Hi, a rental firm wants a big clay-printing robot for art schools, studios and tile works. It's a floor-standing six-axis industrial robot arm with a ram extruder for clay on its flange. They'll fit heavier tools too, so it must carry 150 kg at the flange and reach 2,410 mm from its turning axis to the wrist centre. Plan on 1,000 a year.

It should work all round itself with no dead wedge. The three big joints need at least 80°/s and the wrist joints 130°/s, and it should come back to a point within ±0.3 mm. Tools go on a standard ISO 9409-1-160-6-M10 flange. Power is 400 V three-phase by way of a control cabinet that stands apart and isn't your job. One filling should hold at least 1.5 litres of clay, pushed at up to 10 bar.

Rental life is rough. These go on a truck every few weeks and get lifted by crane, so keep the whole thing under 1.5 t, floor fixings and extruder included. There will be clay dust and splashes. Sooner or later a customer runs a joint into its end stop at full speed with a full load, and that should cost a spare part, not a gearbox. The outer end of the arm gets knocked most: the wrist must be replaceable on site without draining oil or stripping the rest, and every joint must be easy to set back to zero afterwards.

## Design

**What the load asks of each joint**

The worst static case is the arm stretched level. I put the shoulder axis 410 mm in front of the turning axis, with 1,000 mm to the elbow and 1,000 mm to the wrist centre: 2,410 mm. The flange is 210 mm further out. Without the offset, the load's moment on the shoulder would be 150 × 9.81 × 2.62 = 3.9 kN m; with it, the lever is 2.21 m and the moment 3.3 kN m. The robot's own weight brings the shoulder to about 6.8 kN m, an estimate to confirm by weighing. The elbow sees 150 × 9.81 × 1.21 = 1.8 kN m from the load, and the wrist 150 × 9.81 × 0.21 = 0.31 kN m.

**Holding up the stretched arm**

A 24 N m motor through 172.8 to 1 at 82% gives 3.4 kN m, half of what the shoulder needs. Doubling the motor would carry that weight all day, so a cylinder carries most of it. It has a 63 mm bore and a 36 mm rod, or 2,099 mm² on the rod side. At 100 bar it pulls 21 kN on a 219 mm lever, or 4.6 kN m, which leaves about 2.2 for the drive. Upright the lever is only 32 mm, so it hardly disturbs the arm there. Should the oil leak away, the arm could sink on someone, so the motor's brake must be proved to hold 6,800 / 172.8 = 39 N m with a margin; a bigger one may lengthen the motor.

A coil spring is the alternative. The pull rises from 15.7 to 21 kN over 288 mm, or 18 N/mm, so a spring would need some 870 mm of preload before it starts. Oil and a gas accumulator fit beside the column.

**Reducers that don't let the flange wander**

Three arcminutes of play, usual in a planetary train, would move the flange by 2.3 mm at 2.62 m. Cycloidal reducers suit the ±0.3 mm better, and their main bearings carry the links. The turning axis is tilted by about 9 kN m at rest; the supplier must confirm its bearings for that and for hard stops.

Turning axis and shoulder each have the same type of reducer, rated at 7,000 N m, and turn at 95°/s with the motor at 2,740 rpm of 3,000. The elbow has 151.6 to 1, 2.98 kN m and 100°/s. The three wrist reducers of 105 to 1 limit their joints to 600 N m rated and 1,500 peak, at 150, 150 and 170°/s.

**Stopping a column that turns more than once**

To leave no dead wedge, the column turns ±185°. A fixed lug can't allow more than a full turn, so a dog under the column drags a loose ring round the pedestal. The ring moves 81.5° either way before a lug on the base catches it, at ±186.5°.

At 1.66 rad/s, with an estimated 2,390 kg m², the overrun holds ½ × 2,390 × 1.66² = 3.3 kJ. Polyurethane takes about 1.3 J/cm³, so two blocks would need 1,270 cm³ each, such as 100 mm across by 160 long. There are 75 mm between ring and cable loop. I use bought aluminium crush tubes: two in series take 2 × 60 kN × 40 mm = 4.8 kJ. Pads on them push the ring in daily work. A folded tube is unscrewed through a door in the drum.

**A wrist that unplugs**

Three 12 kg motors at the wrist would load the elbow with 0.35 kN m. They sit behind the elbow instead and drive three concentric tubes, the outer two by equal 30-tooth pulleys. Play in these belts, splines and mitre gears is divided by 105 before it reaches a joint.

Splines join the tubes to the wrist's own shafts. The longest spline is 26 mm and the neck's pilot 30 mm, so the pilot carries the wrist before the teeth meet. Sixteen M10 screws hold it. Covers and seals close its oil and grease rooms, so nothing is drained.

**Iron below, aluminium above**

Base and column are ductile iron: they don't swing up and down, and they need stiffness. The castings from the shoulder outwards are A356. The link arm holds about 25 litres of metal, which is 67 kg in aluminium and 178 in iron.

At 1,000 a year these large hollow shapes suit sand casting. Welded links would need many seams and straightening, and steel moulds would still need sand cores. Sand casting asks for draft, mostly 1.5°, about 4 mm of stock on the main fits, and thick screw rings that can be fed. The link arm stands to one side of the load, so diagonal ribs of 14 and 22 mm carry the twist.

Aluminium won't bear hard-tightened screws directly. At the elbow, 24 M12 screws at 55 kN would press 490 MPa under their heads. A 4 mm steel ring lowers that to 112 MPa on average.

Shafts, cartridges, pulleys and pins are turned steel, and the drum, lids and straps are cut and rolled or folded sheet. Motors, reducers, bearings, belts, seals, mitre gears and crash absorbers are bought.

**Pushing the clay**

Air at 10 bar would be simpler, but 1.7 litres of it behind an emptied piston would start and stop the bead late. A stepper, a 30 to 1 worm and a Tr20x4 screw move the ram. The barrel's 70 mm bore and 450 mm of stroke hold 1.73 litres. Ten bar needs 3.85 kN, and the drive gives 4.0 all day; a 72 mm bore would need 4.07. At its longest the screw is 513 mm free with a 15.5 mm core, and buckles at about 22 kN with pinned ends. The barrel is an aluminium tube of 80 × 70 mm, whose wall carries 1 × 70 / (2 × 5) = 7 MPa at 10 bar. Behind a blocked nozzle, though, the drive's 8 kN peak brings 20.8 bar, or 15 MPa. Polycarbonate breaks at about 60 MPa but can craze and crack under lasting stress; aluminium 6061-T6 yields only at about 240 MPa. The metal adds about 1 kg.

**Cables and zeroing**

One motor inlet and one data inlet sit on a box at the rear. The cables roll in a loop between pedestal and drum, then run in conduit along the link arm. The set is ready-made. Its power cables run unbroken to the motors, the resolver cables end at a board on the column, and slit grommets then close the holes in drum and arm. The extruder's motor has a lead of its own that hangs free, so it needs slack for the moves of each job.

Each joint has a sprung pin. A dial gauge pushes it into a notch on the next link, and the lowest point is zero.

**Order of assembly and service**

Reducer and stop dog go under the column; tray, drag ring and drum go on the base; then the two are joined. The lower two motors, the shoulder's reducer, the link arm and the counterbalance follow, then the arm with its tubes, motors and finished wrist, then cables, oil and extruder. Three M20 threads in the column take lifting eyes.

**Check against the brief**

- Payload 150 kg: met at shoulder (2.2 of 3.4 kN m) and wrist with the load's centre at the flange. The wrist's 600 N m allows it about 200 mm further out, less for the head's own weight. The elbow isn't proved: about 2.7 of 2.98 kN m by estimate, so the arm must be weighed. Its reducer's 3.7 kN m leaves room for a bigger motor.
- Reach 2,410 mm: met. All-round work: met, 370°.
- Speed: met, 95°/s at the slowest main joint (80 asked) and 150°/s in the wrist (130 asked).
- ±0.3 mm: to be tested.
- Tool flange and 400 V supply: met, with six M10 threads on a 160 mm circle and 400 V motors.
- Clay: 1.73 litres against 1.5, met. Pressure: not shown yet. The ram's continuous rating of 4.0 kN gives 4,000 / 3,848 = 1.04 N/mm², or 10.4 bar; a 72 mm bore would give 9.8, 2% short. Friction at the ram's seal may eat the 4% in hand, so the pressure in the clay must be measured. If it falls short, a 68 mm bore gives 11.0 bar and still holds 1.63 litres.
- Mass under 1.5 t: met by estimate, at 1,230 kg. Adding up the links gives nearer 1,350, so the first one must be weighed.
- Crane lifting: eyes provided for; the strength of their cast seats is still to be calculated, and balance to be tested. Trucking: lashing and road shocks are still to be worked out. Each new site also needs sixteen M16 anchors bonded into its floor, which costs time at every move. Dust and splashes: to be tested.
- Full-speed overrun: on the turning axis the tubes' 4.8 kJ cover the 3.3, if the cabinet cuts the drive; its 10.6 kN m peak would otherwise cancel most of their 13.6. Dog, ring, lug and reducer must be calculated for 60 kN before the crash test. Missed elsewhere. A shoulder buffer of 42 × 26 × 50 mm takes about 70 J, and the load alone brings ½ × 150 × 2.21² × 1.66² = 1.0 kJ. Shoulder, elbow and wrist-bend buffers suit slow contact only, and the two rolling wrist joints have no hard stop. The first three need crush tubes too, sized for each joint's full energy, with blocks and castings checked for the force; some travel may go, but the shoulder must still come down to level for the full reach. Its tubes must be slimmer than the turning axis's 50 mm, as column and link arm are only 35 mm apart. The rolling joints have nothing to strike.
- Wrist change without draining: met, though a straight driver reaches only five screws at a time, so the wrist is jogged round. Zeroing: met with a dial gauge.
- 1,000 a year: processes chosen for it; not costed. The column's lower screw ring is 68 mm thick at one place and fed through 44, just under the two thirds I want, so the feed must grow to 46 mm, and early castings are cut open there.

**To do next**

None of this is in the model that follows, and all of it holds up its release:

1. Size and draw the three joints' crush tubes.
2. Test the shoulder's brake without oil pressure.
3. Thicken the feed of the column's lower screw ring to 46 mm.
4. Calculate the lifting seats, the lashing and road shocks, and the turning axis's stop parts and reducer for 60 kN.
5. Weigh the arm for the elbow's load, and measure the pressure in the clay.

design.py (build123d, millimetres) builds the pieces and their assembly, and ends with product, the parts list, where each made piece names the folder of its shop programs. Its other words: bodies: what moves as one, the first standing still; joins: how the copies of a body hold; joints: a tree, each at 0 in the pose drawn; stops: copies that meet at the end of a range; loops: pins that close a linkage; couples: gears, screws, belts and cables; followers: pushed along until they touch; springs: their two ends; order: each copy with the way it comes from, and how far; show: about six seconds of the product at work; stands: false if it is held, hung or bolted down; mounted: what a wall, door or bench holds; yearly: how many are made in a year; spec: the ratings, loads, sizes and flows of such a product; drives: what moves each axis; tools: tool points with their payload; harnesses: wires and cables with their ends, holds and runs, cut to length. Part 1 of 6:

FILE: design.py
"""Six-axis industrial robot, 150 kg payload and 2410 mm reach, carrying a clay ram extruder.

Each link is drawn in its own frame: x forward along the stretched arm, y to the robot's left, z up.
"""

import math
from collections import defaultdict, namedtuple
from contextlib import contextmanager
from functools import cache

from build123d import *


# ---------------------------------------------------------------- Kinds of machined feature
# Each runs along an axis from `top`, where the tool enters, to `floor`; `at` holds the other two coordinates.
Seat = namedtuple("Seat", "axis d top floor at cored keep lead", defaults=((0, 0), 0, 0, 0))  # cored: the cast opening; keep: a spigot left standing
Pocket = namedtuple("Pocket", "axis outline top floor cored", defaults=(0,))
Holes = namedtuple("Holes", "axis d top floor at kind", defaults=("drill",))  # drill, flat or ream
Tapped = namedtuple("Tapped", "axis d top floor at through fine", defaults=(False, 0))  # fine: a pitch that is not the usual one
Keyway = namedtuple("Keyway", "w reach top floor")  # broached along z, on the +x side
Contour = namedtuple("Contour", "axis outline top floor tool blank", defaults=(0,))  # a slot within the outline, or all of a round blank outside it
Vee = namedtuple("Vee", "axis top floor ends")  # a groove of 90 degrees
Turned = namedtuple("Turned", "outside inside grooves threads cuts recesses", defaults=((), (), (), (), ()))  # outlines of (d, z); recesses: grooves in the bore
Strip = namedtuple("Strip", "t radius width path holes slots", defaults=((),))  # folded along a path in x, y; holes: (leg, from its corner, z, d); slots also have a length


def polar(r, angle, at=(0, 0)):
    return at[0] + r * math.cos(math.radians(angle)), at[1] + r * math.sin(math.radians(angle))


def ring(d, count, start=0, at=(0, 0)):
    return [polar(d / 2, start + 360 * k / count, at) for k in range(count)]


def oblong(u0, u1, v0, v1, r=0):
    return [(u0, v0, r), (u1, v0, r), (u1, v1, r), (u0, v1, r)]


def grid(us, vs):
    return [(u, v) for u in us for v in vs]


def swung(points, angle, at=(0, 0)):
    """Points turned about the origin, then moved to `at`."""
    return [(*polar(p[1], angle + 90, polar(p[0], angle, at)), *p[2:]) for p in points]


def square(side, r, angle=0, at=(0, 0)):
    return swung(oblong(-side / 2, side / 2, -side / 2, side / 2, r), angle, at)


def both_sides(half):
    """An outline from its half on the +v side."""
    return [*half, *((p[0], -p[1], *p[2:]) for p in half[::-1] if p[1])]


def bow(r, start, end):
    """The corners of an outline that runs round the origin between two angles."""
    count = math.ceil(abs(end - start) / 90)
    step = (end - start) / count
    return [(*polar(r / math.cos(math.radians(step / 2)), start + (k + 0.5) * step), r) for k in range(count)]


def steps(z, *stages):
    """A turned outline from z through stages of (diameter, up to z)."""
    out = []
    for d, end in stages:
        out += [(d, z), (d, end)]
        z = end
    return out


# ---------------------------------------------------------------- Axes
SHOULDER = (410, 865)  # A2: out from A1, above the mounting face
LINK, ELBOW_DROP, FOREARM, HAND = 1000, 45, 1000, 210
POSE = {"A1": -6, "A2": 61, "A3": -9, "A4": -36, "A5": -57, "A6": -70}
TRAVEL = {"A1": (-185, 185), "A2": (-40, 93), "A3": (-210, 58), "A4": (-350, 350), "A5": (-120, 120), "A6": (-350, 350)}

# ---------------------------------------------------------------- Shop standards
STOCK, DRAFT, CHAMFER = 4, 1.5, 0.5
PRESS, BEARING_FIT, SLIP = 0.05, 0.012, 0.06  # on a pressed pin or bush; on a k5 shaft and off an M7 bore; off a sliding shaft
HUB_PLAY, PILOT_PLAY, SOFT_FIT = 0.04, 0.25, 0.4  # an F7 hub on a k shaft; off a large pilot; on rubber that is pressed in
PITCH = {3: 0.5, 4: 0.7, 5: 0.8, 6: 1, 8: 1.25, 10: 1.5, 12: 1.75, 16: 2, 18: 1.5, 20: 2.5, 24: 3}
CAP_HEAD = {3: (5.5, 2.5), 4: (7, 3), 5: (8.5, 4), 6: (10, 5), 8: (13, 6), 10: (16, 8), 12: (18, 10), 16: (24, 14)}  # ISO 4762
Key = namedtuple("Key", "w h length sunk rise")  # sunk: into the shaft; rise: the depth of the hub's keyway
KEYS = {15: Key(5, 5, 16, 3, 2.3), 25: Key(8, 5, 20, 3.1, 2), 40: Key(12, 6, 22, 3.9, 2.2)}  # by shaft: DIN 6885-1, and the low DIN 6885-3 for tubes
KEYS |= {30: KEYS[25], 44: KEYS[40]}
BEARINGS = {"6002": (15, 32, 9), "6005": (25, 47, 12), "6006": (30, 55, 13), "61805": (25, 37, 7), "61822": (110, 140, 16), "61913": (65, 90, 13)}
C3_BEARINGS = ("6002", "6005", "6006", "61805")  # pressed at both rings, so bought with the wider clearance C3 (ISO 5753-1)
CENTRE = [(0, 0)]
CONDUIT_D, SLEEVE_D, CLAMP_RISE, CLAMP_SPAN, CLAMP_FOOT = 48, 38, 32, 84, 10
GROMMET_D, GROMMET_COLLAR, CLINCH_HOLE = 76, 84, 8.7


def pitch_of(cut):
    return cut.fine or PITCH[cut.d]


def set_screw_hole(d, outside, inside, z):
    """Through a hub, a quarter turn from its keyway."""
    return Tapped("Y", d, -outside / 2, 1 - inside / 2, [(0, z)], True)


def keyseat(d, z):
    w, _, length, sunk, _ = KEYS[d]
    return Pocket("X", oblong(-w / 2, w / 2, z - length / 2, z + length / 2, w / 2), d / 2 + 0.5, d / 2 - sunk)


def keyway(d, top, floor):
    return Keyway(KEYS[d].w, d / 2 + KEYS[d].rise, top, floor)


def clamp_holes(at, heading):
    return ring(CLAMP_SPAN, 2, heading + 90, at)


# ---------------------------------------------------------------- Motors and reducers
Motor = namedtuple("Motor", "flange lug body notch body_end cover cover_end tip spigot circle hole screw shaft shaft_l key stator rotor sockets socket_y")
MAIN_MOTOR = Motor(190, 18, 178, 60, 138, 160, 208, 228, 180, 215, 13.5, 12, 32, 50, 10, 156, 92, ((0, 118), (0, 178)), 109)  # IEC flange FF215, key DIN 6885 10 x 8
WRIST_MOTOR = Motor(142, 14, 134, 45, 152, 126, 196, 204, 130, 165, 12, 8, 24, 50, 8, 116, 66, ((-22, 132), (12, 180)), 100)  # IEC flange FF165, key DIN 6885 8 x 7
HUB_FROM, HUB_SCREW, PLUG_FROM, PLUG_L, THICK_WASHER = 5, 22, 24, 66, 4
Reducer = namedtuple("Reducer", "flange circle body output out_circle out_screws screw pin_circle pin throw module planet eccentric")
MAIN_REDUCER = Reducer(470, 430, 390, 330, 280, 12, 16, 320, 12, 2.2, 2, 73, 64)  # inside
ELBOW_REDUCER = Reducer(296, 274, 250, 220, 186, 24, 12, 212, 8, 1.5, 1.5, 64, 44)
RV_BACK, RV_FLANGE, RV_NOSE, RV_FACE = 55, 28, 50, 56  # from the mounting face
RV_PLANET, RV_DISCS, RV_DISC_T, RV_RACES = (-53, -41), (-18, 1), 18, (-37, 22)
RV_PINS, PINION_TEETH, BACKLASH = 40, 17, 0.15
CASE_SCREWS, WRIST_RATIO = 16, 105
OIL_WAY, A1_DRAIN, A3_DRAIN = 11, (-140, 0), (20, -46)  # through the main carrier, and through the elbow reducer's case
A3_DRAIN_FACE, DRAIN_PLUG_L = -121.5, 8  # its plug seals on the case itself, so that no oil reaches the case's seat
WR_FLANGE, WR_CIRCLE, WR_BODY, WR_OUTPUT, WR_INPUT = 178, 162, 144, 126, 56  # wrist reducer
WR_BACK, WR_LUG, WR_FACE, WR_THROUGH, WR_TAPPED = 40, 16, 27, ring(104, 8), ring(78, 12, 7.5)
WR_CASE_HOLES, WR_BORE, SEAL_BORE, SEAL_W = ring(WR_CIRCLE, 12, 15), 180, 150, 12


def case_holes(size, at=(0, 0)):
    return ring(size.circle, CASE_SCREWS, 180 / CASE_SCREWS, at)


def output_holes(size, at=(0, 0)):
    return ring(size.out_circle, size.out_screws, 180 / size.out_screws, at)


def motor_holes(size, at=(0, 0), angle=0):
    return ring(size.circle, 4, 45 + angle, at)


# ---------------------------------------------------------------- End stops (x along the travel, y away from the axis)
# Each block is let into its casting, so that the screw takes no shear. The buffers are met OVERRUN degrees past the controller's range.
STOP_L, STOP_W, STOP_H, STOP_SUNK, STOP_SEAT, STOP_SLANT, OVERRUN = 72, 46, 40, 11, 22, 18, 1.5
BUFFER_W, BUFFER_H, BUFFER_L, BUFFER_STUD = 42, 26, 50, 9
A1_BUFFER_W, A1_BUFFER_L, A1_BUFFER_R = 50, 90, 226
CRUSH_D, CRUSH_WALL, CRUSH_FOOT, CRUSH_FLATS, CRUSH_HEAD = 45, 3, 6, 46, 13  # the tube of an A1 buffer, between its foot and its head
CRUSH_BEAD_Z, CRUSH_BEAD_W, CRUSH_BEAD_DEPTH, CRUSH_VENT = 65, 12, 1.5, 4  # a rolled bead starts the first fold
A1_PAD_D, A1_PAD_T, A1_PAD_PROUD, A1_PAD_CUP = 36, 10, 2, 42  # the pad lies in a cup of the head, whose rim keeps it from being overloaded
Ends = namedtuple("Ends", "slant reach offset z")  # two slanted faces: each lies `reach` from the origin, and has its buffer `offset` along it
STOP_ENDS = Ends(STOP_SLANT, *polar(STOP_L / 2, STOP_SLANT), STOP_H - BUFFER_H / 2 - 0.5)


def stop_outline(inner=STOP_W / 2, outer=STOP_W / 2, play=0):
    return [(side * (STOP_L / 2 + play + y * math.tan(math.radians(STOP_SLANT))), y, 7) for side, y in ((-1, -inner), (1, -inner), (1, outer), (-1, outer))]


def stop_face(r):
    """How far from the axis the plane of a block's end passes, when the block stands at the radius r."""
    return STOP_ENDS.reach - r * math.sin(math.radians(STOP_SLANT))


def buffer_taps(ends):
    """The thread in each end, by its angle about z."""
    return {-way * ends.slant: Tapped("X", 8, way * ends.reach, way * (ends.reach - BUFFER_STUD - 2), [(ends.offset, ends.z)]) for way in (1, -1)}


def between_ends(ends, inner, outer, stock=0):
    """The outline of a block on the +x side of the axis, whose ends are slanted faces."""
    return both_sides(swung([(r, ends.reach + stock, 6) for r in (outer, inner)], ends.slant))


def before_ends(ends, middle, top, floor, inner):
    """The cuts that face both ends, when they lie about the angle `middle`."""
    rooms = {way: oblong(inner, ends.offset + 46, *sorted((way * ends.reach, way * (ends.reach + 24))), 11) for way in (1, -1)}
    return [Pocket("Z", swung(room, middle + way * ends.slant), top, floor) for way, room in rooms.items()]


STOP_SLOT, STOP_POCKET = stop_outline(36, 36, 0.05), stop_outline(36, STOP_W / 2 + 0.2, 0.05)
STOP_CUTS = [Holes("Z", 17.5, STOP_H, 0, CENTRE), Holes("Z", 26, STOP_H, STOP_SEAT, CENTRE, "flat")]

# ---------------------------------------------------------------- Zeroing gauges (z out of the cartridge's seat)
# A spring holds each pin clear. A dial gauge pushes it onto the next link, whose notch lies under it when the axis stands at zero.
GAUGE_PIN_D, GAUGE_BORE, GAUGE_TOP, GAUGE_GAP, GAUGE_TIP = 4, 8, 20, 2, 0.6
GAUGE_REACH, LONG_GAUGE_REACH = 36, 60  # from the seat to the notch
GAUGE_FLOOR, GAUGE_COLLAR, GAUGE_GUIDE = 1, 13, 16
GAUGE_SPRING_D, GAUGE_SPRING_WIRE, GAUGE_SPRING_FREE = 6.5, 0.5, 17
NOTCH_D, NOTCH_SHANK, NOTCH_H, NOTCH_DEPTH = 10, 8, 10, 2
GAUGE_RISE, GAUGE_STROKE = GAUGE_REACH + NOTCH_H, GAUGE_GAP + NOTCH_DEPTH - GAUGE_TIP / 2
GAUGE_CARTRIDGE = Turned(
    steps(-10, (10, 0), (18, 8), (14, GAUGE_TOP)), steps(-10, (GAUGE_PIN_D, GAUGE_FLOOR), (GAUGE_BORE, GAUGE_TOP)), grooves=[(7.6, -3, 0)], threads=[(True, 10, -10, -3)],
    cuts=[Pocket("Z", swung(oblong(8, 22, -14, 14, 5.5), a), 8, 2) for a in (0, 180)])
GAUGE_NOTCH = Turned(steps(-10, (NOTCH_SHANK + 0.03, 0), (NOTCH_D, NOTCH_H)), cuts=[Vee("Z", NOTCH_H, NOTCH_H - NOTCH_DEPTH, ring(NOTCH_D + 6, 2))])
HOLDER, HOLDER_POCKET = oblong(-16, 62, -12, 12, 9), oblong(-16.1, 40, -12.05, 12.05, 9)
HOLDER_T, HOLDER_SEAT, HOLDER_ARM, HOLDER_SCREWS = 12, 5, 50, ring(14, 2)
HOLDER_CUTS = [Holes("Z", 6.6, HOLDER_T, 0, HOLDER_SCREWS), Holes("Z", 11, HOLDER_T, HOLDER_SEAT, HOLDER_SCREWS, "flat"), Tapped("Z", 10, 0, HOLDER_T, [(HOLDER_ARM, 0)], True)]


def gauge_pin(reach):
    tip, d = GAUGE_GAP - reach, GAUGE_PIN_D - 0.03
    return Turned([(GAUGE_TIP, tip), (d, tip + 3), (d, GAUGE_TOP + 5)])


def holder_seat(top, floor, at, heading):
    return [Pocket("Y", swung(HOLDER_POCKET, heading, at), top, floor), Tapped("Y", 6, floor, floor + 13, swung(HOLDER_SCREWS, heading, at))]


def notch_hole(axis, face, depth, at):
    return Holes(axis, NOTCH_SHANK, face, face + depth, [at], "ream")


# ---------------------------------------------------------------- Base
QUARTERS = (0, 90, 180, 270)
PLATE_T, PLATE = 25, oblong(320, 520, -312, 312, 4)
ANCHORS = grid([400], (-272, 272)) + grid([468], (-100, 100))
FOOT_BOLTS, BOLT_SEAT, FOOT_TOP, TRAY_SEAT = grid([365], (-110, 110)), 40, 100, 120
FOOT = both_sides([(410, 128, 24), (372, 166, 14), (290, 166, 14)])
ALL_FOOT_BOLTS = [p for a in QUARTERS for p in swung(FOOT_BOLTS, a)]
BASE_RELIEF_D, BASE_RELIEF = 572, 3  # only the feet and their ring are faced
A1_MOUNT = 492
PEDESTAL_TOP, PEDESTAL_SEAT = A1_MOUNT - RV_FACE, 404
DRUM_D, DRUM_T, DRUM_TOP, DRUM_SCREW_Z, DRUM_SEAM = 710, 2, 484, 110, 160
BEAD_D, BEAD_HEIGHTS = 5, (432, 450)
TRAY_D, TRAY_BORE, TRAY_SCREWS = 704, 432, ring(650, 4, 8)
LOOP_R, TRAY_CLAMPS, LOOP_CLAMP, RISER = 290, (-140, -65), -65, -100  # the A1 cable loop: radius and angles
WEAR_STRIP_W, WEAR_STRIP_T, WEAR_STRIP_Z, WEAR_STRIP_FROM, WEAR_STRIP_SPAN = 300, 5, 135, -55, 210  # where the loop slides on the drum
TRAY_CLAMP_HOLES = [p for a in TRAY_CLAMPS for p in clamp_holes(polar(LOOP_R, a), a + 90)]
INLET_Z, INLET_FEET = 172, grid([-392], (-50, 50))
Patch = namedtuple("Patch", "span low high")  # of the drum's wall: degrees, and heights
HATCH_AT, HATCH, DOOR, PATCH_CORNER = -116, Patch(84, 174, 396), Patch(92, 150, 420), 12  # the way to the cable loop, its clamps and the A1 drain
DOOR_ANGLES, DOOR_SCREWS = (HATCH_AT - 38, HATCH_AT, HATCH_AT + 38), grid([0], (DOOR.low + 11, DOOR.high - 11))
DRUM_NUT_HOLES = [Holes("X", CLINCH_HOLE, DRUM_D / 2, DRUM_D / 2 - DRUM_T - 1, DOOR_SCREWS)]
A1_GAUGE_R, A1_GAUGE_AT, SKIRT_PAD = 382, 154, 514
A1_GAUGE, GAUGE_POST_D, GAUGE_POST_TOP = polar(A1_GAUGE_R, A1_GAUGE_AT), 40, SKIRT_PAD - GAUGE_RISE  # the post carries the A1 notch on the casting, clear of the drum
GAUGE_POST_SEAT = Seat("Z", 30, FOOT_TOP, FOOT_TOP - 42, A1_GAUGE, lead=1)
GAUGE_POST = Turned(
    steps(GAUGE_POST_SEAT.floor + 2, (GAUGE_POST_SEAT.d + PRESS, FOOT_TOP), (GAUGE_POST_D, GAUGE_POST_TOP)), cuts=[notch_hole("Z", GAUGE_POST_TOP, -12, (0, 0))])
# A1 makes more than a turn: a dog on the column drags a ring round the pedestal, until the ring's block is caught between a buffer
# of the dog and one on a lug of the base. Their pads push the ring in daily work. In an overrun their aluminium tubes fold up
# at a steady force, and are then renewed through the drum's door
DOG_ENDS, DRAG_ENDS = Ends(53, -A1_BUFFER_L / 2, A1_BUFFER_R, 51), Ends(22, -A1_BUFFER_L / 2, A1_BUFFER_R, 0)
DRAG_TRAVEL = TRAVEL["A1"][1] + OVERRUN + DOG_ENDS.slant + DRAG_ENDS.slant - 180
LUG_AT, LUG_TOP, LUG = DRAG_TRAVEL + DRAG_ENDS.slant, 383, [(160, 35), (260, 35), (256, 62), (232, 108), (130, 108)]
LUG_ENDS = Ends(180 - LUG_AT, -A1_BUFFER_L / 2, A1_BUFFER_R, 357)
JOURNAL_D, DRAG_LAND, DRAG_D, DRAG_Z, DRAG_PLAY, DRAG_STEP = 360, 376, 392, 330, 0.6, 2
DRAG_H = A1_MOUNT - RV_NOSE - DRAG_PLAY - DRAG_Z  # the reducer's nose keeps the ring down all round
DRAIN_FACE, DRAIN_Z, DRAIN_SILL = -174, 421, 405
DRAG_CUTS = [
    *(Seat("Z", DRAG_LAND + 2, top, floor, cored=JOURNAL_D - 14) for top, floor in ((-3, 0), (DRAG_H + 3, DRAG_H))),
    *(Seat("Z", JOURNAL_D + DRAG_PLAY, top, DRAG_H / 2 + past, cored=JOURNAL_D - 14) for top, past in ((0, 0.5), (DRAG_H, -0.5))),
    Pocket("Z", oblong(-DRAG_D / 2 - 12, 14 - JOURNAL_D / 2, -18, 18, 11), DRAG_H, DRAIN_SILL - DRAG_Z),  # the way to the drain plug
]
DOG_BORE, DOG_D, DOG_H, DOG_SEAT = 396, 516, 77, 59
DOG_SCREWS, DOG_PIN = [polar(MAIN_REDUCER.circle / 2, 90 + k * 180 / CASE_SCREWS) for k in (3, 1, -1, -3)], (0, MAIN_REDUCER.circle / 2)
DOG_CUTS = [
    Pocket("Z", oblong(-196, 196, 138, 270, 12), -3, 0),
    Holes("Z", 16, 0, 36, [DOG_PIN], "ream"),
    Pocket("Z", oblong(-196, 196, 138, 270, 12), DOG_H + 6, DOG_H),
    *before_ends(DOG_ENDS, 90, DOG_H, DOG_ENDS.z - 35, DOG_BORE / 2 - 20),
    Holes("Z", 26, DOG_H, DOG_SEAT, DOG_SCREWS, "flat"),
    Holes("Z", 17.5, DOG_H, 0, DOG_SCREWS),
]
TRAY_NOTCH_SPAN = 40
TRAY_NOTCH = swung([(TRAY_BORE / 2, 30, 6), (263, 30, 8), (263, 116, 8), *swung([(TRAY_BORE / 2, -30, 6)], TRAY_NOTCH_SPAN)], LUG_AT)
TRAY_WINDOW = both_sides(bow(TRAY_BORE / 2, 0, LUG_AT) + TRAY_NOTCH + bow(TRAY_BORE / 2, LUG_AT + TRAY_NOTCH_SPAN, 180))
BASE_CUTS = [
    Seat("Z", 860, -STOCK, 0, cored=BASE_RELIEF_D),
    Holes("Z", 28, PEDESTAL_SEAT - STOCK, PEDESTAL_SEAT, output_holes(MAIN_REDUCER), "flat"),
    Seat("Z", 400, PEDESTAL_TOP + 5 + STOCK, PEDESTAL_TOP + 5, cored=300),
    Seat("Z", MAIN_REDUCER.output, PEDESTAL_TOP + 5, PEDESTAL_TOP, cored=190, lead=1),
    Holes("Z", 17.5, PEDESTAL_TOP, PEDESTAL_SEAT, output_holes(MAIN_REDUCER)),
    Seat("Z", JOURNAL_D + 44, PEDESTAL_TOP + 5, DRAG_Z, keep=JOURNAL_D),
    *before_ends(LUG_ENDS, 180, LUG_TOP, LUG_ENDS.z - 34, JOURNAL_D / 2 + 10),
    Pocket("Z", oblong(DRAIN_FACE - 24, DRAIN_FACE, -58, 58, 11), PEDESTAL_TOP + 5, DRAIN_SILL),
    Tapped("X", 18, DRAIN_FACE, DRAIN_FACE + 15, [(0, DRAIN_Z)]),
    Holes("X", OIL_WAY, DRAIN_FACE, A1_DRAIN[0] + 6, [(0, DRAIN_Z)]),
    Holes("Z", OIL_WAY - 2, PEDESTAL_TOP, DRAIN_Z, [A1_DRAIN]),
    Seat("Z", 730, TRAY_SEAT + STOCK, TRAY_SEAT, keep=580),
    Seat("Z", 870, TRAY_SEAT, FOOT_TOP, keep=DRUM_D - 2 * DRUM_T - 0.4),
    GAUGE_POST_SEAT,
    Holes("Z", 42, BOLT_SEAT + STOCK, BOLT_SEAT, ALL_FOOT_BOLTS, "flat"),
    Holes("Z", 22, BOLT_SEAT, 0, ALL_FOOT_BOLTS),
    Holes("Z", 20, 0, 26, ring(766, 2, 120)),  # for locating pins
    Tapped("Z", 6, TRAY_SEAT, TRAY_SEAT - 12, TRAY_SCREWS),
    Tapped("Z", 8, FOOT_TOP, FOOT_TOP - 14, INLET_FEET),
    *(Tapped(axis, 6, way * (DRUM_D / 2 - DRUM_T), way * (DRUM_D / 2 - 14), [(0, DRUM_SCREW_Z)]) for axis in "XY" for way in (1, -1)),
]

# Boxes: z from the floor's underside to the rim
Case = namedtuple("Case", "length width depth floor neck", defaults=(0,))
INLET_BOX, INLET_X, BOARD_BOX, BOARD_BOX_AT = Case(150, 270, 180, 8, 36), -474, Case(220, 176, 116, 8), (-282, 622)
BOX_NECK_W = 160  # the neck reaches the drum between the rear foot bolts, which stay open to a socket from above
BOX_WALL, LID_T = 6, 3
INLET_PAD, MOTOR_SOCKET, DATA_SOCKET, BASE_EARTH = 138, (-26, 92), (26, 146), (-30, -70)
SOCKET_WINDOW, SOCKET_HOLES = oblong(-18, 18, -56, 56, 5), grid((-16, 16), (-65, 65))  # heavy-duty bulkhead housing, size 24 B
SOCKET_SCREWS = swung(SOCKET_HOLES, 0, MOTOR_SOCKET)
BOARD, BOARD_T, BOARD_SEAT, BOARD_X, SOCKET_PEG_X = (120, 140), 1.6, 88, -22, 33
BOARD_SCREWS = grid((BOARD_X - 54, BOARD_X + 36), (-65, 65))
GLANDS, GLAND_PAD = [(19 * k, BOARD_SEAT + 6) for k in range(-3, 4)], 113
RESOLVER_SOCKETS = {"A2": "J1", "A3": "J2", "A4": "J3", "A5": "J4", "A6": "J5", "data": "J6", "A1": "J7"}
SOCKET_PEGS = [(SOCKET_PEG_X, y + off) for name, (y, _) in zip(RESOLVER_SOCKETS, GLANDS) for off in ([0] if name == "data" else (-2.35, 2.35))]  # Micro-Fit 2x3 and 2x4
BOARD_BOX_FEET = grid((-70, 50), (-35, 35))
GROMMET_SLIT = oblong(0, GROMMET_COLLAR, -0.15, 0.15)


def lid_screws(box):
    return grid((8 - box.length / 2, box.length / 2 - 8), (8 - box.width / 2, box.width / 2 - 8))


def box_cuts(box):
    face = oblong(-box.length / 2 - 12, box.length / 2 + box.neck + 12, -box.width / 2 - 12, box.width / 2 + 12, 12)
    return [Pocket("Z", face, -3, 0), Pocket("Z", face, box.depth + 3, box.depth), Tapped("Z", 5, box.depth, box.depth - 11, lid_screws(box))]


INLET_BOX_CUTS = box_cuts(INLET_BOX) + [
    Holes("Z", 16, BOARD_SEAT + 2, BOARD_SEAT, [BASE_EARTH], "flat"),
    Tapped("Z", 6, BOARD_SEAT, BOARD_SEAT - 13, [BASE_EARTH]),
    Holes("Z", 16, INLET_BOX.floor + 2, INLET_BOX.floor, [(x - INLET_X, y) for x, y in INLET_FEET], "flat"),
    Holes("Z", 9, 0, INLET_BOX.floor + 2, [(x - INLET_X, y) for x, y in INLET_FEET]),
    Pocket("Y", oblong(-80, 66, -8, INLET_BOX.depth + 14, 12), INLET_PAD + 9, INLET_PAD),
    Pocket("Y", swung(SOCKET_WINDOW, 0, MOTOR_SOCKET), INLET_PAD, INLET_PAD - 15),
    Tapped("Y", 4, INLET_PAD, INLET_PAD - 13, SOCKET_SCREWS, True),
    Tapped("Y", 20, INLET_PAD, INLET_PAD - 18, [DATA_SOCKET], True, 1.5),
]
BOARD_BOX_CUTS = box_cuts(BOARD_BOX) + [
    Holes("Z", 16, BOARD_SEAT + 2, BOARD_SEAT, BOARD_SCREWS, "flat"),
    Tapped("Z", 3, BOARD_SEAT, BOARD_SEAT - 8, BOARD_SCREWS),
    Holes("Z", 16, BOARD_BOX.floor + 2, BOARD_BOX.floor, BOARD_BOX_FEET, "flat"),
    Holes("Z", 9, 0, BOARD_BOX.floor + 2, BOARD_BOX_FEET),
    Pocket("X", oblong(-88, 88, 58, BOARD_BOX.depth + 14, 12), GLAND_PAD + 6, GLAND_PAD),
    Tapped("X", 12, GLAND_PAD, GLAND_PAD - 12, GLANDS, True, 1.5),
]

# ---------------------------------------------------------------- Column
SKIRT = [(0, 484), (500, 485), (530, 490), (890, 496), (890, 503), (880, 507), (770, 508.5), (750, 512), (520, 516), (470, 532), (270, 625), (0, 630)]
GEAR_DOME = [(0, 505), (446, 505), (440, 538), (400, 562), (270, 620), (0, 622)]  # the roof of the A1 gear room, which rises through the bowl's lowest pocket
RIM_PAD, RIM_PAD_SPAN = [(408, 498), (412, 489), (444, 489), (445, 496)], 26  # four pads under the skirt's rim
BOWL_R, BOWL_BACK, BOWL_WEB, BOWL_WALL, BOWL_REACH = 283, -115, 8, 11, 232
RIM_Y, RIM_FALL = 165, (0.11, 0.08)  # the rim leans in towards the front and the top
BOWL_RIBS, RIB_T = (0, 45, 90, 135, 180, 204, 222, 248, 272, 316), 6
BOWL_LUGS = (52, -34, 140)
A1_MOTOR_Z, A2_MOTOR_Y, A2_MOUNT = 635, 130, -87
WELL_SIDE = [(150, 505), (150, 868), (0, 732), (-335, 732, 12), (-335, 505)]
WELL_PLAN = [(160, -125), (160, 132), (-140, 132, 60), (-345, 30), (-345, -125)]
TAIL_SIDE = [(-222, 505), (-222, 814, 10), (-474, 858, 62), (-418, 505)]
TAIL_BOSS = [(-411, 505), (-466, 838, 53), (-336, 838, 53), (-385, 505)]
TAIL_POCKETS = [
    [(-342, 528, 10), (-244, 528, 10), (-244, 798, 10), (-342, 814, 10)],
    [(-404, 528, 10), (-362, 528, 10), (-362, 730, 10), (-435, 722, 10)],
]
BACK_POCKETS = [
    [(142, 742, 5), (142, 634, 6), (220, 634, 6)], [(244, 596, 6), (244, 540, 8), (312, 536, 5), (312, 548, 5)], [(350, 536, 8), (410, 536, 8), (452, 582, 6), (350, 590, 8)],
]
PIVOT, PIVOT_FACE, PIN_D, PIN_DEPTH, PIN_SCREW_SEAT = (-403, 785), -159, 40, 62, 37
BOARD_BOX_FACE, COLUMN_CLAMP, COLUMN_CLAMP_HEADING = -122, (290, 590), 55
CONDUIT_Y, LEAD_WINDOW, WELL_WINDOW = -297, (200, 592), (-114, 676)
STOP_R, A2_STOPS = 260, (-65, 118)  # degrees forward from upright
A2_GAUGE_AT = 115
A2_GAUGE, HOLDER_FACE = polar(STOP_R, A2_GAUGE_AT, SHOULDER), -104
BOWL_PLUG_AT, SKIRT_HOLES = 112, [polar(425, a) for a in (60, 75, 90, 110)]
BOWL_PLUGS, WELL_PLUG, WELL_PLUG_FACE = ring(330, 2, BOWL_PLUG_AT, SHOULDER), (-160, -60), A1_MOTOR_Z + 2
RISER_AT, RISER_FACE, COLUMN_EARTH, COLUMN_EARTH_FACE = polar(LOOP_R + 6, RISER), 495, (110, -345), 511
LIFTING_POINTS = {(SHOULDER[0], -72): 1143, (-45, 190): 724, (-362, -55): 830}  # for three M20 swivel eyes round the folded robot's centre of gravity, taken out for work
LIFTING_SEATS = [Seat("Z", 42, z + 12, z, at) for at, z in LIFTING_POINTS.items()]
COLUMN_CUTS = [
    Seat("Z", MAIN_REDUCER.flange + 4, 483, A1_MOUNT, cored=388),
    Seat("Z", MAIN_REDUCER.body, A1_MOUNT, A1_MOUNT + RV_BACK + 2, cored=380, lead=1),
    Tapped("Z", 16, A1_MOUNT, A1_MOUNT + 26, case_holes(MAIN_REDUCER)),
    Pocket("Z", swung(oblong(LOOP_R - 58, LOOP_R + 58, -22, 22, 11), LOOP_CLAMP), 483, A1_MOUNT),
    Tapped("Z", 6, A1_MOUNT, A1_MOUNT + 12, clamp_holes(polar(LOOP_R, LOOP_CLAMP), LOOP_CLAMP + 90)),
    Seat("Z", GROMMET_COLLAR + 2, 483, RISER_FACE, RISER_AT),
    Seat("Z", GROMMET_D, RISER_FACE, 523, RISER_AT),
    *(Pocket("Y", swung(oblong(*span, -46, 34, 12), -a, polar(STOP_R, 90 - a, SHOULDER)), BOWL_BACK - 2, BOWL_BACK) for a, span in zip(A2_STOPS, ((-58, 100), (-100, 58)))),
    *(Pocket("Y", swung(STOP_SLOT, -a, polar(STOP_R, 90 - a, SHOULDER)), BOWL_BACK, BOWL_BACK + STOP_SUNK) for a in A2_STOPS),
    *holder_seat(BOWL_BACK - 2, HOLDER_FACE, A2_GAUGE, A2_GAUGE_AT),
    Seat("Y", MAIN_REDUCER.flange + 4, BOWL_BACK - 2, A2_MOUNT - STOCK - 1, SHOULDER, cored=460),
    Seat("Y", MAIN_REDUCER.flange + 4, A2_MOUNT - STOCK - 1, A2_MOUNT, SHOULDER, cored=388),
    Seat("Y", MAIN_REDUCER.body, A2_MOUNT, A2_MOUNT + 36, SHOULDER, cored=380, lead=1),
    Tapped("Y", 16, A2_MOUNT, A2_MOUNT + 25, case_holes(MAIN_REDUCER, SHOULDER)),
    Tapped("Y", 16, BOWL_BACK + STOP_SUNK, BOWL_BACK + STOP_SUNK + 31, [polar(STOP_R, 90 - a, SHOULDER) for a in A2_STOPS]),
    Seat("Y", 120, PIVOT_FACE - STOCK, PIVOT_FACE, PIVOT),
    Seat("Y", PIN_D, PIVOT_FACE, PIVOT_FACE + PIN_DEPTH, PIVOT, cored=31, lead=1),
    Pocket("Y", oblong(-226, -160, 526, 580, 12), -186, BOARD_BOX_FACE),
    Pocket("Y", oblong(-404, -160, 526, 722, 12), BOARD_BOX_FACE - STOCK, BOARD_BOX_FACE),
    Tapped("Y", 8, BOARD_BOX_FACE, BOARD_BOX_FACE + 14, swung(BOARD_BOX_FEET, 0, BOARD_BOX_AT)),
    Seat("Y", 136, CONDUIT_Y + CLAMP_RISE - STOCK, CONDUIT_Y + CLAMP_RISE, COLUMN_CLAMP),
    Tapped("Y", 6, CONDUIT_Y + CLAMP_RISE, CONDUIT_Y + CLAMP_RISE + 12, clamp_holes(COLUMN_CLAMP, COLUMN_CLAMP_HEADING)),
    Pocket("Y", square(202, 12, 0, SHOULDER), A2_MOTOR_Y + STOCK, A2_MOTOR_Y, cored=120),
    Seat("Y", MAIN_MOTOR.spigot, A2_MOTOR_Y, A2_MOTOR_Y - 8, SHOULDER, cored=164, lead=1),
    Tapped("Y", 12, A2_MOTOR_Y, A2_MOTOR_Y - 25, motor_holes(MAIN_MOTOR, SHOULDER)),
    Holes("Y", 30, BOWL_WEB + 16, BOWL_WEB + 12, BOWL_PLUGS, "flat"),
    Tapped("Y", 18, BOWL_WEB + 12, -BOWL_WEB, BOWL_PLUGS, True),
    Holes("Y", 26, PIN_SCREW_SEAT + 3, PIN_SCREW_SEAT, [PIVOT], "flat"),
    Holes("Y", 17.5, PIN_SCREW_SEAT, -5, [PIVOT]),
    Pocket("Z", square(196, 12), A1_MOTOR_Z + STOCK, A1_MOTOR_Z, cored=120),
    Seat("Z", MAIN_MOTOR.spigot, A1_MOTOR_Z, A1_MOTOR_Z - 8, cored=164, lead=1),
    Tapped("Z", 12, A1_MOTOR_Z, A1_MOTOR_Z - 25, motor_holes(MAIN_MOTOR)),
    Holes("Z", 30, WELL_PLUG_FACE + 3, WELL_PLUG_FACE, [WELL_PLUG], "flat"),
    Tapped("Z", 18, WELL_PLUG_FACE, WELL_PLUG_FACE - 20, [WELL_PLUG], True),
    Seat("Z", 46, SKIRT_PAD + 1, COLUMN_EARTH_FACE, COLUMN_EARTH),
    Tapped("Z", 6, COLUMN_EARTH_FACE, COLUMN_EARTH_FACE - 13, [COLUMN_EARTH]),
    Holes("Z", 30, SKIRT_PAD + 6, SKIRT_PAD, [A1_GAUGE], "flat"),
    Tapped("Z", 10, SKIRT_PAD, 490, [A1_GAUGE], True),
    Holes("Z", 6.6, 509, 488, SKIRT_HOLES),
    *LIFTING_SEATS,
    *(Tapped("Z", 20, z, z - 34, [at]) for at, z in LIFTING_POINTS.items()),
]

# ---------------------------------------------------------------- Link arm (z along it, from A2)
ELBOW = (0, LINK)
LINK_FACE, LINK_WEB, LINK_BACK, RAIL_TOP, COVER_TOP = -150, -235, -265, -300, -342
LINK_ROOT, LINK_TIP, HUB_D, ELBOW_D, RAIL_T, RAIL_END = 168, 110, 372, 320, 20, 790  # half widths, then diameters
A2_FACE, A3_MOUNT = A2_MOUNT - RV_FACE, -129
A3_FACE = A3_MOUNT - RV_FACE
HUB_SEAT, ELBOW_SEAT = A2_FACE - 37, A3_FACE - 32
STAR, CROSS_RIB, RAIL_STARTS = 420, 608, (30, -50)
LINK_WALL, RIB_DRAFT, RIB_BLEND = 20, 3, 10
LINK_RIBS = [  # from, to, thickness at the crest; each has its mirror image. The diagonals carry the twist.
    *(((0, z), (200, z), 9) for z in (STAR, CROSS_RIB, RAIL_END)), ((0, STAR), (108, 130), 14), ((0, STAR), (50, CROSS_RIB), 14),
    ((50, CROSS_RIB), (-112, RAIL_END), 22),
]
LINK_BOSSES, BOSS_TOP = grid((-104, 104), [STAR]) + grid((-96, 96), [CROSS_RIB]), LINK_FACE + 6
CRANK_PIN, LUG_FACE, BALANCE_Y = (-235, 0), -222, -200
A3_STOP, STOP_DECK, LINK_CLAMP = (0, LINK - 192), LINK_FACE - 44, (0, 480)
CAM_TOP, A3_GAUGE_R, A3_GAUGE_AT = BOWL_BACK - 7, 184, -100
CAM_SLANT = A2_STOPS[1] - TRAVEL["A2"][1] - OVERRUN - STOP_SLANT
CAM = swung(both_sides(swung([(STOP_R + way * 20, -stop_face(STOP_R) - BUFFER_L, 5) for way in (1, -1)], CAM_SLANT)), 90)  # its flanks meet the A2 buffers squarely
LINK_NOTCHES = {"A2": polar(STOP_R + HOLDER_ARM, A2_GAUGE_AT), "A3": polar(A3_GAUGE_R + HOLDER_ARM, A3_GAUGE_AT, ELBOW)}
ELBOW_RING = (212, 160, 4)  # spreads the load of 24 screws of grade 10.9, at 55 kN each


def link_half(z):
    return LINK_ROOT + (LINK_TIP - LINK_ROOT) * z / LINK


COVER_SCREWS = [(side * (link_half(z) - 11), z) for side in (-1, 1) for z in (360, 555, 750)]
COVER_BOSSES, COVER_BOSS_TOP = grid((-26, 26), (290, 365, 440)), COVER_TOP - 5  # for a dress pack
COVER_PAD_AT, COVER_PAD_TOP = (0, 570), COVER_TOP - 3
HOOD = [(RAIL_TOP + 3, 1, 0, 335), (-326, 2.5, 14, 230), (-346, 7, 34, 160), (-356, 18, 40, 120)]  # over the hub: y, inset, later start, end

LINK_CUTS = [
    Pocket("Y", oblong(-188, 188, -66, RAIL_END + 14, 12), RAIL_TOP - 3, RAIL_TOP),
    Tapped("Y", 6, RAIL_TOP, RAIL_TOP + 14, COVER_SCREWS),
    Holes("Y", 32, HUB_SEAT - STOCK, HUB_SEAT, output_holes(MAIN_REDUCER), "flat"),
    Seat("Y", ELBOW_RING[0] + 4, ELBOW_SEAT - STOCK, ELBOW_SEAT, ELBOW),
    Tapped("Y", 18, ELBOW_SEAT, A3_FACE - 18, [ELBOW], True),  # fills the A3 reducer
    Pocket("Y", swung(oblong(-66, 66, -30, 30, 11), 0, LINK_CLAMP), LINK_BACK - 3, LINK_BACK),
    Tapped("Y", 6, LINK_BACK, LINK_BACK + 13, clamp_holes(LINK_CLAMP, 90)),
    Seat("Y", 90, LINK_BACK - 6, LINK_BACK - 2, CRANK_PIN),
    Seat("Y", HUB_D + 10, A2_FACE + 5 + STOCK, A2_FACE + 5, cored=300),
    Seat("Y", MAIN_REDUCER.output, A2_FACE + 5, A2_FACE, cored=200, lead=1),
    Holes("Y", 17.5, A2_FACE, HUB_SEAT, output_holes(MAIN_REDUCER)),
    Seat("Y", ELBOW_D + 14, LINK_FACE + 3, A3_FACE + 5, ELBOW, cored=120),
    Seat("Y", ELBOW_REDUCER.output, A3_FACE + 5, A3_FACE, ELBOW, cored=120, lead=1),
    Holes("Y", 13.5, A3_FACE, ELBOW_SEAT, output_holes(ELBOW_REDUCER, ELBOW)),
    Seat("Y", 88, LUG_FACE + 3, LUG_FACE, CRANK_PIN),
    Seat("Y", PIN_D, LUG_FACE, LINK_BACK - 2.5, CRANK_PIN),
    Pocket("Y", oblong(-38, 38, STOP_R - 32, STOP_R + 32, 11), CAM_TOP + 3, CAM_TOP),
    Holes("Y", 30, LINK_FACE + 3, LINK_FACE, [LINK_NOTCHES["A2"]], "flat"),
    Pocket("Y", oblong(-76, 76, A3_STOP[1] - 60, A3_STOP[1] + 38, 11), LINK_FACE + 3, LINK_FACE),
    Pocket("Y", swung(STOP_POCKET, 180, A3_STOP), LINK_FACE, LINK_FACE - STOP_SUNK),
    Tapped("Y", 16, LINK_FACE - STOP_SUNK, STOP_DECK, [A3_STOP], True),
    *(notch_hole("Y", LINK_FACE, -12, at) for at in LINK_NOTCHES.values()),
    Tapped("Y", 8, BOSS_TOP, BOSS_TOP - 16, LINK_BOSSES),
]
CABLE_COVER_CUTS = [
    Pocket("Y", oblong(-188, 188, -66, RAIL_END + 14, 12), RAIL_TOP + 3, RAIL_TOP),
    Holes("Y", 6.6, RAIL_TOP, RAIL_TOP - 18, COVER_SCREWS),
    Holes("Y", 13, RAIL_TOP - 24, RAIL_TOP - 18, COVER_SCREWS, "flat"),
]

# ---------------------------------------------------------------- Counterbalance (z from the pivot along the rod)
BORE_D, TUBE_D, ROD_D, BUSH_D, GUIDE_TAPE = 63, 76, 36, 44, 1.5
# Oil on the rod's side stands at 75 bar with the link arm upright, and at 100 bar with it level, where it takes 4.6 kN m off A2.
TUBE_FROM, TUBE_TO, EYE_FACE, BLOCK_FROM, BLOCK_TO, BLOCK_W, PORT_Z = 48, 410, 62, 400, 460, 92, 420
TUBE_SPIGOT, GLAND_D, GLAND_T = 72, 66, 12  # the piston's seals pass the ports in the gland's wider bore
TIE_RODS, TIE_FROM, TIE_L = grid((-35, 35), (-29, 29)), 45, 440  # they clamp the honed tube between its ends, so nothing is welded
ROD_L, ROD_EYE_L, PISTON_L, EYE_W, ROD_EYE_W = 414, 72, 40, 80, 40
ACCUMULATOR_X, ACCUMULATOR_D, ACCUMULATOR_L, MANIFOLD_TOP = 128, 154, 256, 156
PORT_RECESS, PORT_SEAL = 1.6, 1.5  # for an O-ring 12 x 2; a bonded seal
MANIFOLD_SCREWS, OIL_VALVES, MANIFOLD_FRONT, BREATHER_Z = grid((-17, 17), [PORT_Z + 5]), grid((92, 122), [0]), PORT_Z + 24, 36
PIVOT_EYE = [(-46, EYE_FACE, 3), (-46, -46, 46), (46, -46, 46), (46, EYE_FACE, 3)]
PIVOT_EYE_CUTS = [Seat("Y", BUSH_D, EYE_W / 2, -EYE_W / 2, lead=0.5), Seat("Z", TUBE_SPIGOT, EYE_FACE, TUBE_FROM, lead=0.5), Tapped("Z", 10, EYE_FACE, TIE_FROM - 3, TIE_RODS)]
PIVOT_EYE_TAPS = [Tapped("X", 8, 46, 30, [(0, 40)])]
BREATHER = [Tapped("X", 8, -46, -32, [(0, BREATHER_Z)]), Holes("X", 5, -46, -23, [(0, BREATHER_Z)]), Holes("Z", 4, TUBE_FROM, BREATHER_Z, [(-26, 0)])]  # vents the room behind the piston
ROD_EYE = [(-24, ROD_EYE_L, 3), (-45, -37, 37), (45, -37, 37), (24, ROD_EYE_L, 3)]
ROD_EYE_CUTS = [Seat("Y", BUSH_D, ROD_EYE_W / 2, -ROD_EYE_W / 2, lead=0.5), Tapped("Z", 24, ROD_EYE_L, ROD_EYE_L - 35, CENTRE)]
PORT_BLOCK = square(BLOCK_W, 8)
PORT_BLOCK_CUTS = [
    Seat("Z", GLAND_D, BLOCK_TO, BLOCK_TO - 4, lead=1.5),
    Holes("Z", 11, BLOCK_TO, BLOCK_FROM, TIE_RODS),
    Seat("Z", TUBE_SPIGOT, BLOCK_FROM, TUBE_TO, lead=1),
    Seat("Z", GLAND_D, TUBE_TO, BLOCK_TO - 3),  # in one holding with the tube's seat
]
PORT_BLOCK_TAPS = [
    Holes("X", 10, BLOCK_W / 2, 28, [(0, PORT_Z)]),
    Tapped("X", 6, BLOCK_W / 2, BLOCK_W / 2 - 10, MANIFOLD_SCREWS),
    Tapped("Y", 12, BLOCK_W / 2, 28, [(0, PORT_Z)], True, 1.5),  # for the gauge
]
MANIFOLD = oblong(-26, 26, PORT_Z - 18, MANIFOLD_FRONT, 3)
MANIFOLD_CUTS = [
    Tapped("Z", 18, PORT_Z - 18, PORT_Z - 4, [(ACCUMULATOR_X, 0)]),
    Tapped("Z", 12, MANIFOLD_FRONT, MANIFOLD_FRONT - 13, OIL_VALVES, fine=1.5),  # the oil is pumped in at the lower valve, and bled at the upper
    Holes("Z", 5, MANIFOLD_FRONT, PORT_Z, OIL_VALVES),
    Holes("X", 10, BLOCK_W / 2, ACCUMULATOR_X + 2, [(0, PORT_Z)]),
    Holes("X", 16, BLOCK_W / 2, BLOCK_W / 2 + PORT_RECESS, [(0, PORT_Z)], "flat"),
    Holes("X", 11, MANIFOLD_TOP, BLOCK_W / 2 + 42, MANIFOLD_SCREWS, "flat"),
    Holes("X", 6.6, BLOCK_W / 2, BLOCK_W / 2 + 42, MANIFOLD_SCREWS),
    Tapped("X", 8, MANIFOLD_TOP, MANIFOLD_TOP - 16, [(0, PORT_Z + 10)]),
]
CYLINDER_TUBE = Turned(
    steps(TUBE_FROM, (TUBE_SPIGOT - SLIP, EYE_FACE + 1), (TUBE_D, BLOCK_FROM - 1), (TUBE_SPIGOT - SLIP, TUBE_TO)),
    [(BORE_D, TUBE_FROM), (BORE_D, TUBE_TO - 3), (BORE_D + 2, TUBE_TO)], grooves=[(68.8, BLOCK_FROM + 3, BLOCK_FROM + 5.7)])
GLAND = Turned(  # from the oil outward: guide ring, rod seal in an ISO 5597 groove, wiper
    steps(-30, (GLAND_D - SLIP, 0), (114, GLAND_T)), steps(-30, (ROD_D + 0.4, GLAND_T - 7), (46, GLAND_T)),
    grooves=[(59.6, -22, -16.6)], cuts=[Holes("Z", 11, GLAND_T, 0, TIE_RODS)], recesses=[(ROD_D + 2 * GUIDE_TAPE, -26, -16.3), (46, -11, -3)])
PISTON = Turned(  # a seal in an ISO 7425-1 groove between two guide rings, which keep the iron off the bore
    steps(0, (BORE_D - 0.6, PISTON_L)), steps(0, (24, PISTON_L - 10), (28, PISTON_L)),
    grooves=[(BORE_D - 2 * GUIDE_TAPE, 3, 12.7), (52, 17.9, 22.1), (BORE_D - 2 * GUIDE_TAPE, 27.3, 37)], threads=[(False, 24, 0, PISTON_L - 10)])
PISTON_ROD = Turned(  # a cone leads it into the wiper and the seal
    steps(-PISTON_L, (24, -9), (28 - SLIP, 0)) + [(ROD_D - 3, 0)] + steps(5, (ROD_D - SLIP, ROD_L), (24, ROD_L + 30)),
    grooves=[(19.6, -15, -9), (24.8, -6, -3.3), (19.6, ROD_L, ROD_L + 6)], threads=[(True, 24, -PISTON_L, -15), (True, 24, ROD_L + 6, ROD_L + 30)])
PIVOT_PIN = Turned(steps(-PIN_DEPTH, (PIN_D - SLIP, EYE_W + 2), (78, EYE_W + 12)), cuts=[Tapped("Z", 16, -PIN_DEPTH, 30 - PIN_DEPTH, CENTRE)])
LINK_PIN = Turned(steps(-94, (PIN_D - SLIP, -45)) + steps(-42, (PIN_D + PRESS, 0), (70, 8)), grooves=[(37.5, -90, -88)])
GUARD_STRAP = Strip(3, 12, 30, [(47.5, 22), (47.5, 82), (186, 82), (222, 124), (222, 330), (MANIFOLD_TOP + 1.5, 398), (MANIFOLD_TOP + 1.5, PORT_Z + 26)], [(0, 18, 0, 9), (5, PORT_Z + 10 - 398, 0, 9)])

# ---------------------------------------------------------------- Arm (x along A4)
A3_AT, A3_MOTOR_Y, A3_MOTOR_TURN = (0, -ELBOW_DROP), 90, 13
ARM_REAR, ARM_NOSE, ARM_WALL, MOTOR_PITCH = -215, 490, 11, 160
ARM_ROWS = [  # x, half width, belly, back, fullness
    (-225, 84, -262, 248, 5), (-145, 87, -246, 224, 4.6), (-65, 91, -224, 202, 4.3), (15, 95, -205, 184, 4.2), (95, 99, -187, 167, 4),
    (175, 103, -168, 151, 3.7), (255, 107, -149, 137, 3.3), (335, 111, -132, 126, 2.7), (415, 116, -120, 120, 2.15), (500, 119, -119, 119, 2),
]
UPPER_HORN = [(190, -120, 74, 34), (232, -146, 73, 30), (272, -160, 71, 24), (312, -166, 68, 20)]  # z, front, half width, corner
LOWER_HORN = [(-215, -104, 72, 34), (-252, -132, 70, 30), (-288, -150, 64, 26), (-320, -172, 54, 22)]
HORN_HOLES, LEVER_NOTCH = grid([0], (261, -285)), swung(oblong(84, 128, -84, -54, 6), A3_MOTOR_TURN, A3_AT)  # the notch lets a lever under the A3 motor
REAR_PAD, FRONT_PAD, PAD_HOLES = (-193, 309), (295, 182), 90  # x and height; two M12 each
CAP_X, CAP_FACE, CAP_BORE, CAP_D = 335, 109, 90, 102
INTAKE, INTAKE_FACE, INTAKE_D, INTAKE_TURN, INTAKE_LEAN = (250, 40), -120, 58, 0, 20
OUTLET, OUTLET_FACE, WAY_D = (-84, -52), 202, 44
CONDUIT_SOCKET = Pos(0, 0, -10) * Rot(0, INTAKE_LEAN, 0) * Pos(0, 0, 44)
EARTH_STUD, EARTH_FACE = (-44, 0), 200
POST_FACE, NECK_PILOT, NECK_SCREWS, ARM_FLANGE = -149, 180, ring(218, 16, 11.25), 36  # post and pilot
WRIST_MOTORS = {"A4": (0, MOTOR_PITCH), "A5": (0, -MOTOR_PITCH), "A6": (0, 0)}
# The outer motors slide in slots, and a cam beside each flange pushes its motor out until the belt is taut
TAKE_UP, BELT_CAM_D, BELT_CAM_H, BELT_ROOM = 4, 16, 21, ARM_REAR + 9
MOTOR_SLOT = oblong(-WRIST_MOTOR.spigot / 2, WRIST_MOTOR.spigot / 2, -(WRIST_MOTOR.spigot + TAKE_UP) / 2, (WRIST_MOTOR.spigot + TAKE_UP) / 2, WRIST_MOTOR.spigot / 2)
BELT_CAMS = ring(2 * MOTOR_PITCH - WRIST_MOTOR.flange - BELT_CAM_D, 2, 90)
BELT_CAM = Turned(steps(0, (BELT_CAM_D, BELT_CAM_H)), cuts=[
    *(Pocket("Z", swung(oblong(7, 19, -12, 12, 5.5), a), BELT_CAM_H, WRIST_MOTOR.lug + 1) for a in range(30, 360, 60)), Holes("Z", 6.1, BELT_CAM_H, 0, [(TAKE_UP / 2, 0)])])
POST_SCREWS, NECK_DOWEL = ring(102, 3, 90), (109, 0)
A3_GAUGE, A3_PLUG, A3_PLUG_FACE = polar(A3_GAUGE_R, A3_GAUGE_AT, A3_AT), (A3_DRAIN[0], A3_MOUNT - A3_DRAIN[1]), -202
LUG_FROM, ARM_LUG = stop_face(LINK - A3_STOP[1]) + BUFFER_L, [(130, 0), (214, 0), (214, 14), (188, 42), (130, 42)]
ARM_LUGS = [  # each meets an A3 buffer squarely
    swung([(u, way * (LUG_FROM + v), 7) for u, v in ARM_LUG], end - 90 + way * (OVERRUN + STOP_SLANT), A3_AT) for way, end in zip((-1, 1), TRAVEL["A3"])]
ARM_CUTS = [
    Seat("Y", ELBOW_D + 10, A3_FACE + 4, A3_FACE + 8, A3_AT, cored=232),
    Seat("Y", ELBOW_D + 36, A3_FACE + 8, A3_FACE + 18, A3_AT, keep=ELBOW_D - 7),  # the step at the elbow's seam
    Seat("Y", ELBOW_REDUCER.flange + 4, A3_FACE + 8, A3_MOUNT, A3_AT, cored=232),
    Seat("Y", ELBOW_REDUCER.body, A3_MOUNT, A3_MOUNT + RV_BACK + 5, A3_AT, cored=236, lead=1),
    Tapped("Y", 12, A3_MOUNT, A3_MOUNT + 25, case_holes(ELBOW_REDUCER, A3_AT)),
    *holder_seat(HOLDER_FACE - STOCK, HOLDER_FACE, A3_GAUGE, A3_GAUGE_AT),
    Seat("Y", 116, INTAKE_FACE - STOCK, INTAKE_FACE, INTAKE),
    Seat("Y", INTAKE_D, INTAKE_FACE, INTAKE_FACE + 40, INTAKE),
    Tapped("Y", 6, INTAKE_FACE, INTAKE_FACE + 12, clamp_holes(INTAKE, INTAKE_TURN)),
    Pocket("Y", square(198, 16, A3_MOTOR_TURN, A3_AT), A3_MOTOR_Y + 12, A3_MOTOR_Y),
    Pocket("Y", LEVER_NOTCH, A3_MOTOR_Y + 12, A3_MOTOR_Y + 1),
    Seat("Y", MAIN_MOTOR.spigot, A3_MOTOR_Y, A3_MOTOR_Y - 8, A3_AT, cored=164, lead=1),
    Tapped("Y", 12, A3_MOTOR_Y, A3_MOTOR_Y - 25, motor_holes(MAIN_MOTOR, A3_AT, A3_MOTOR_TURN)),
    Seat("Y", CAP_D + 6, CAP_FACE + 6, CAP_FACE, (CAP_X, 0)),
    Seat("Y", CAP_BORE, CAP_FACE, CAP_FACE - 24, (CAP_X, 0), lead=1),
    Pocket("X", oblong(-98, 98, -334, 322, 12), ARM_REAR - 6, ARM_REAR),
    Seat("X", WRIST_MOTOR.spigot, ARM_REAR, ARM_REAR + 25, cored=118, lead=1),
    *(Pocket("X", swung(MOTOR_SLOT, 0, WRIST_MOTORS[axis]), ARM_REAR, ARM_REAR + 6, cored=114) for axis in ("A4", "A5")),
    Tapped("X", 6, ARM_REAR, BELT_ROOM, BELT_CAMS, True),
    Tapped("X", WRIST_MOTOR.screw, ARM_REAR, ARM_REAR + 19, [p for at in WRIST_MOTORS.values() for p in motor_holes(WRIST_MOTOR, at)]),
    Seat("X", 122, POST_FACE - 3, POST_FACE, cored=74),
    Tapped("X", 6, POST_FACE, POST_FACE + 13, POST_SCREWS),
    Seat("X", BEARINGS["61913"][1], POST_FACE, POST_FACE + BEARINGS["61913"][2], cored=74, lead=0.5),  # H7: the drive tubes slide out with their bearing
    Seat("X", 84, POST_FACE + BEARINGS["61913"][2], POST_FACE + 22, cored=74),
    Seat("X", 250, ARM_NOSE + 7, ARM_NOSE, cored=164),
    Seat("X", NECK_PILOT, ARM_NOSE, ARM_NOSE - ARM_FLANGE - 1, cored=164, lead=2),
    Tapped("X", 10, ARM_NOSE, ARM_NOSE - 28, NECK_SCREWS),
    Holes("X", 10, ARM_NOSE, ARM_NOSE - 12, [NECK_DOWEL], "ream"),
    Holes("X", 11, ARM_REAR, -140, HORN_HOLES),
    *(Pocket("Z", oblong(x - 46, x + 46, -80, 80, 12), z + STOCK, z) for x, z in (REAR_PAD, FRONT_PAD)),
    *(Tapped("Z", 12, z, z - 24, ring(PAD_HOLES, 2, 90, (x, 0))) for x, z in (REAR_PAD, FRONT_PAD)),
    *(Holes("Z", 8, z, z - 14, [(x, 0)]) for x, z in (REAR_PAD, FRONT_PAD)),
    Seat("Z", 60, OUTLET_FACE + 16, OUTLET_FACE, OUTLET),
    Seat("Z", WAY_D, OUTLET_FACE, OUTLET_FACE - 44, OUTLET),
    Seat("Z", 46, EARTH_FACE + 8, EARTH_FACE, EARTH_STUD),
    Tapped("Z", 6, EARTH_FACE, EARTH_FACE - 14, [EARTH_STUD], True),
    Seat("Z", 34, A3_PLUG_FACE - 7, A3_PLUG_FACE, A3_PLUG),
    Holes("Z", 16, A3_PLUG_FACE, A3_PLUG_FACE + 37, [A3_PLUG]),  # the way to the A3 drain plug
]


def motor_hub(size, outside, end, screw_z=HUB_SCREW):
    """The keyway and the set screw's hole of a hub that slides on a motor's shaft."""
    return [Keyway(size.key, size.shaft / 2 + 3.3, HUB_FROM, end), set_screw_hole(6, outside, size.shaft, screw_z)]


def pinion(size, reach, journal=0):
    """A keyed sleeve for the motor shaft, a stem, and the blank of the teeth; z from the motor's face towards the reducer."""
    teeth_from, teeth_to = reach + RV_PLANET[0] - 2, reach + RV_PLANET[1] + 1
    socket = MAIN_MOTOR.shaft_l + 8
    stem = int(size.module * (PINION_TEETH - 2.5) - 0.5)
    return Turned(
        steps(HUB_FROM, (48, socket + 8), *[(journal, teeth_from - 16)] * bool(journal), (stem, teeth_from), (size.module * (PINION_TEETH + 2), teeth_to)),
        steps(HUB_FROM, (MAIN_MOTOR.shaft + HUB_PLAY, socket), (0, teeth_to)),
        cuts=motor_hub(MAIN_MOTOR, 48, MAIN_MOTOR.shaft_l))


PINION_SEAL, PINION_SEAL_Z = (30, 47, 7), -83  # keeps the A3 reducer's oil from the belts
PINIONS = {
    "A1": pinion(MAIN_REDUCER, A1_MOTOR_Z - A1_MOUNT),
    "A2": pinion(MAIN_REDUCER, A2_MOTOR_Y - A2_MOUNT),
    "A3": pinion(ELBOW_REDUCER, A3_MOTOR_Y - A3_MOUNT, PINION_SEAL[0]),
}

# ---------------------------------------------------------------- Wrist (from its centre)
NECK_REAR, NECK_STEP, NECK_RING, NECK_NOSE, NECK_D = ARM_NOSE - FOREARM, -385, -355, -320, 238
A4_MOUNT, CHEEK, CHEEK_LEFT, CHEEK_RIGHT, COVER_OUT, CHEEK_R, CROTCH = -372, 105, 138, -128, -178, 100, -170
A4_FACE, A5_MOUNT, A6_MOUNT = A4_MOUNT + WR_FACE, WR_FACE - CHEEK, 157
A6_FACE, HEAD_SIDE, HEAD_NOSE = A6_MOUNT + WR_FACE, 103, 194
APEX = {"A5": -280, "A6": -216}  # where the mitre pairs meet
MITRE_MODULE, MITRE_TEETH, MITRE_FACE, MITRE_FRONT, MITRE_BACK, MITRE_KEY, MITRE_SCREW = 2, 26, 10, 20, 44, 32, 37
CARTRIDGE_D, LONG_SEAT, SHORT_SEAT, CARTRIDGE_LUG, CARTRIDGE_SPAN = 56, 118, 84, 6, 78
INNER_D, MIDDLE_D, MIDDLE_BORE, OUTER_D, OUTER_BORE = 15, 25, 17, 40, 29
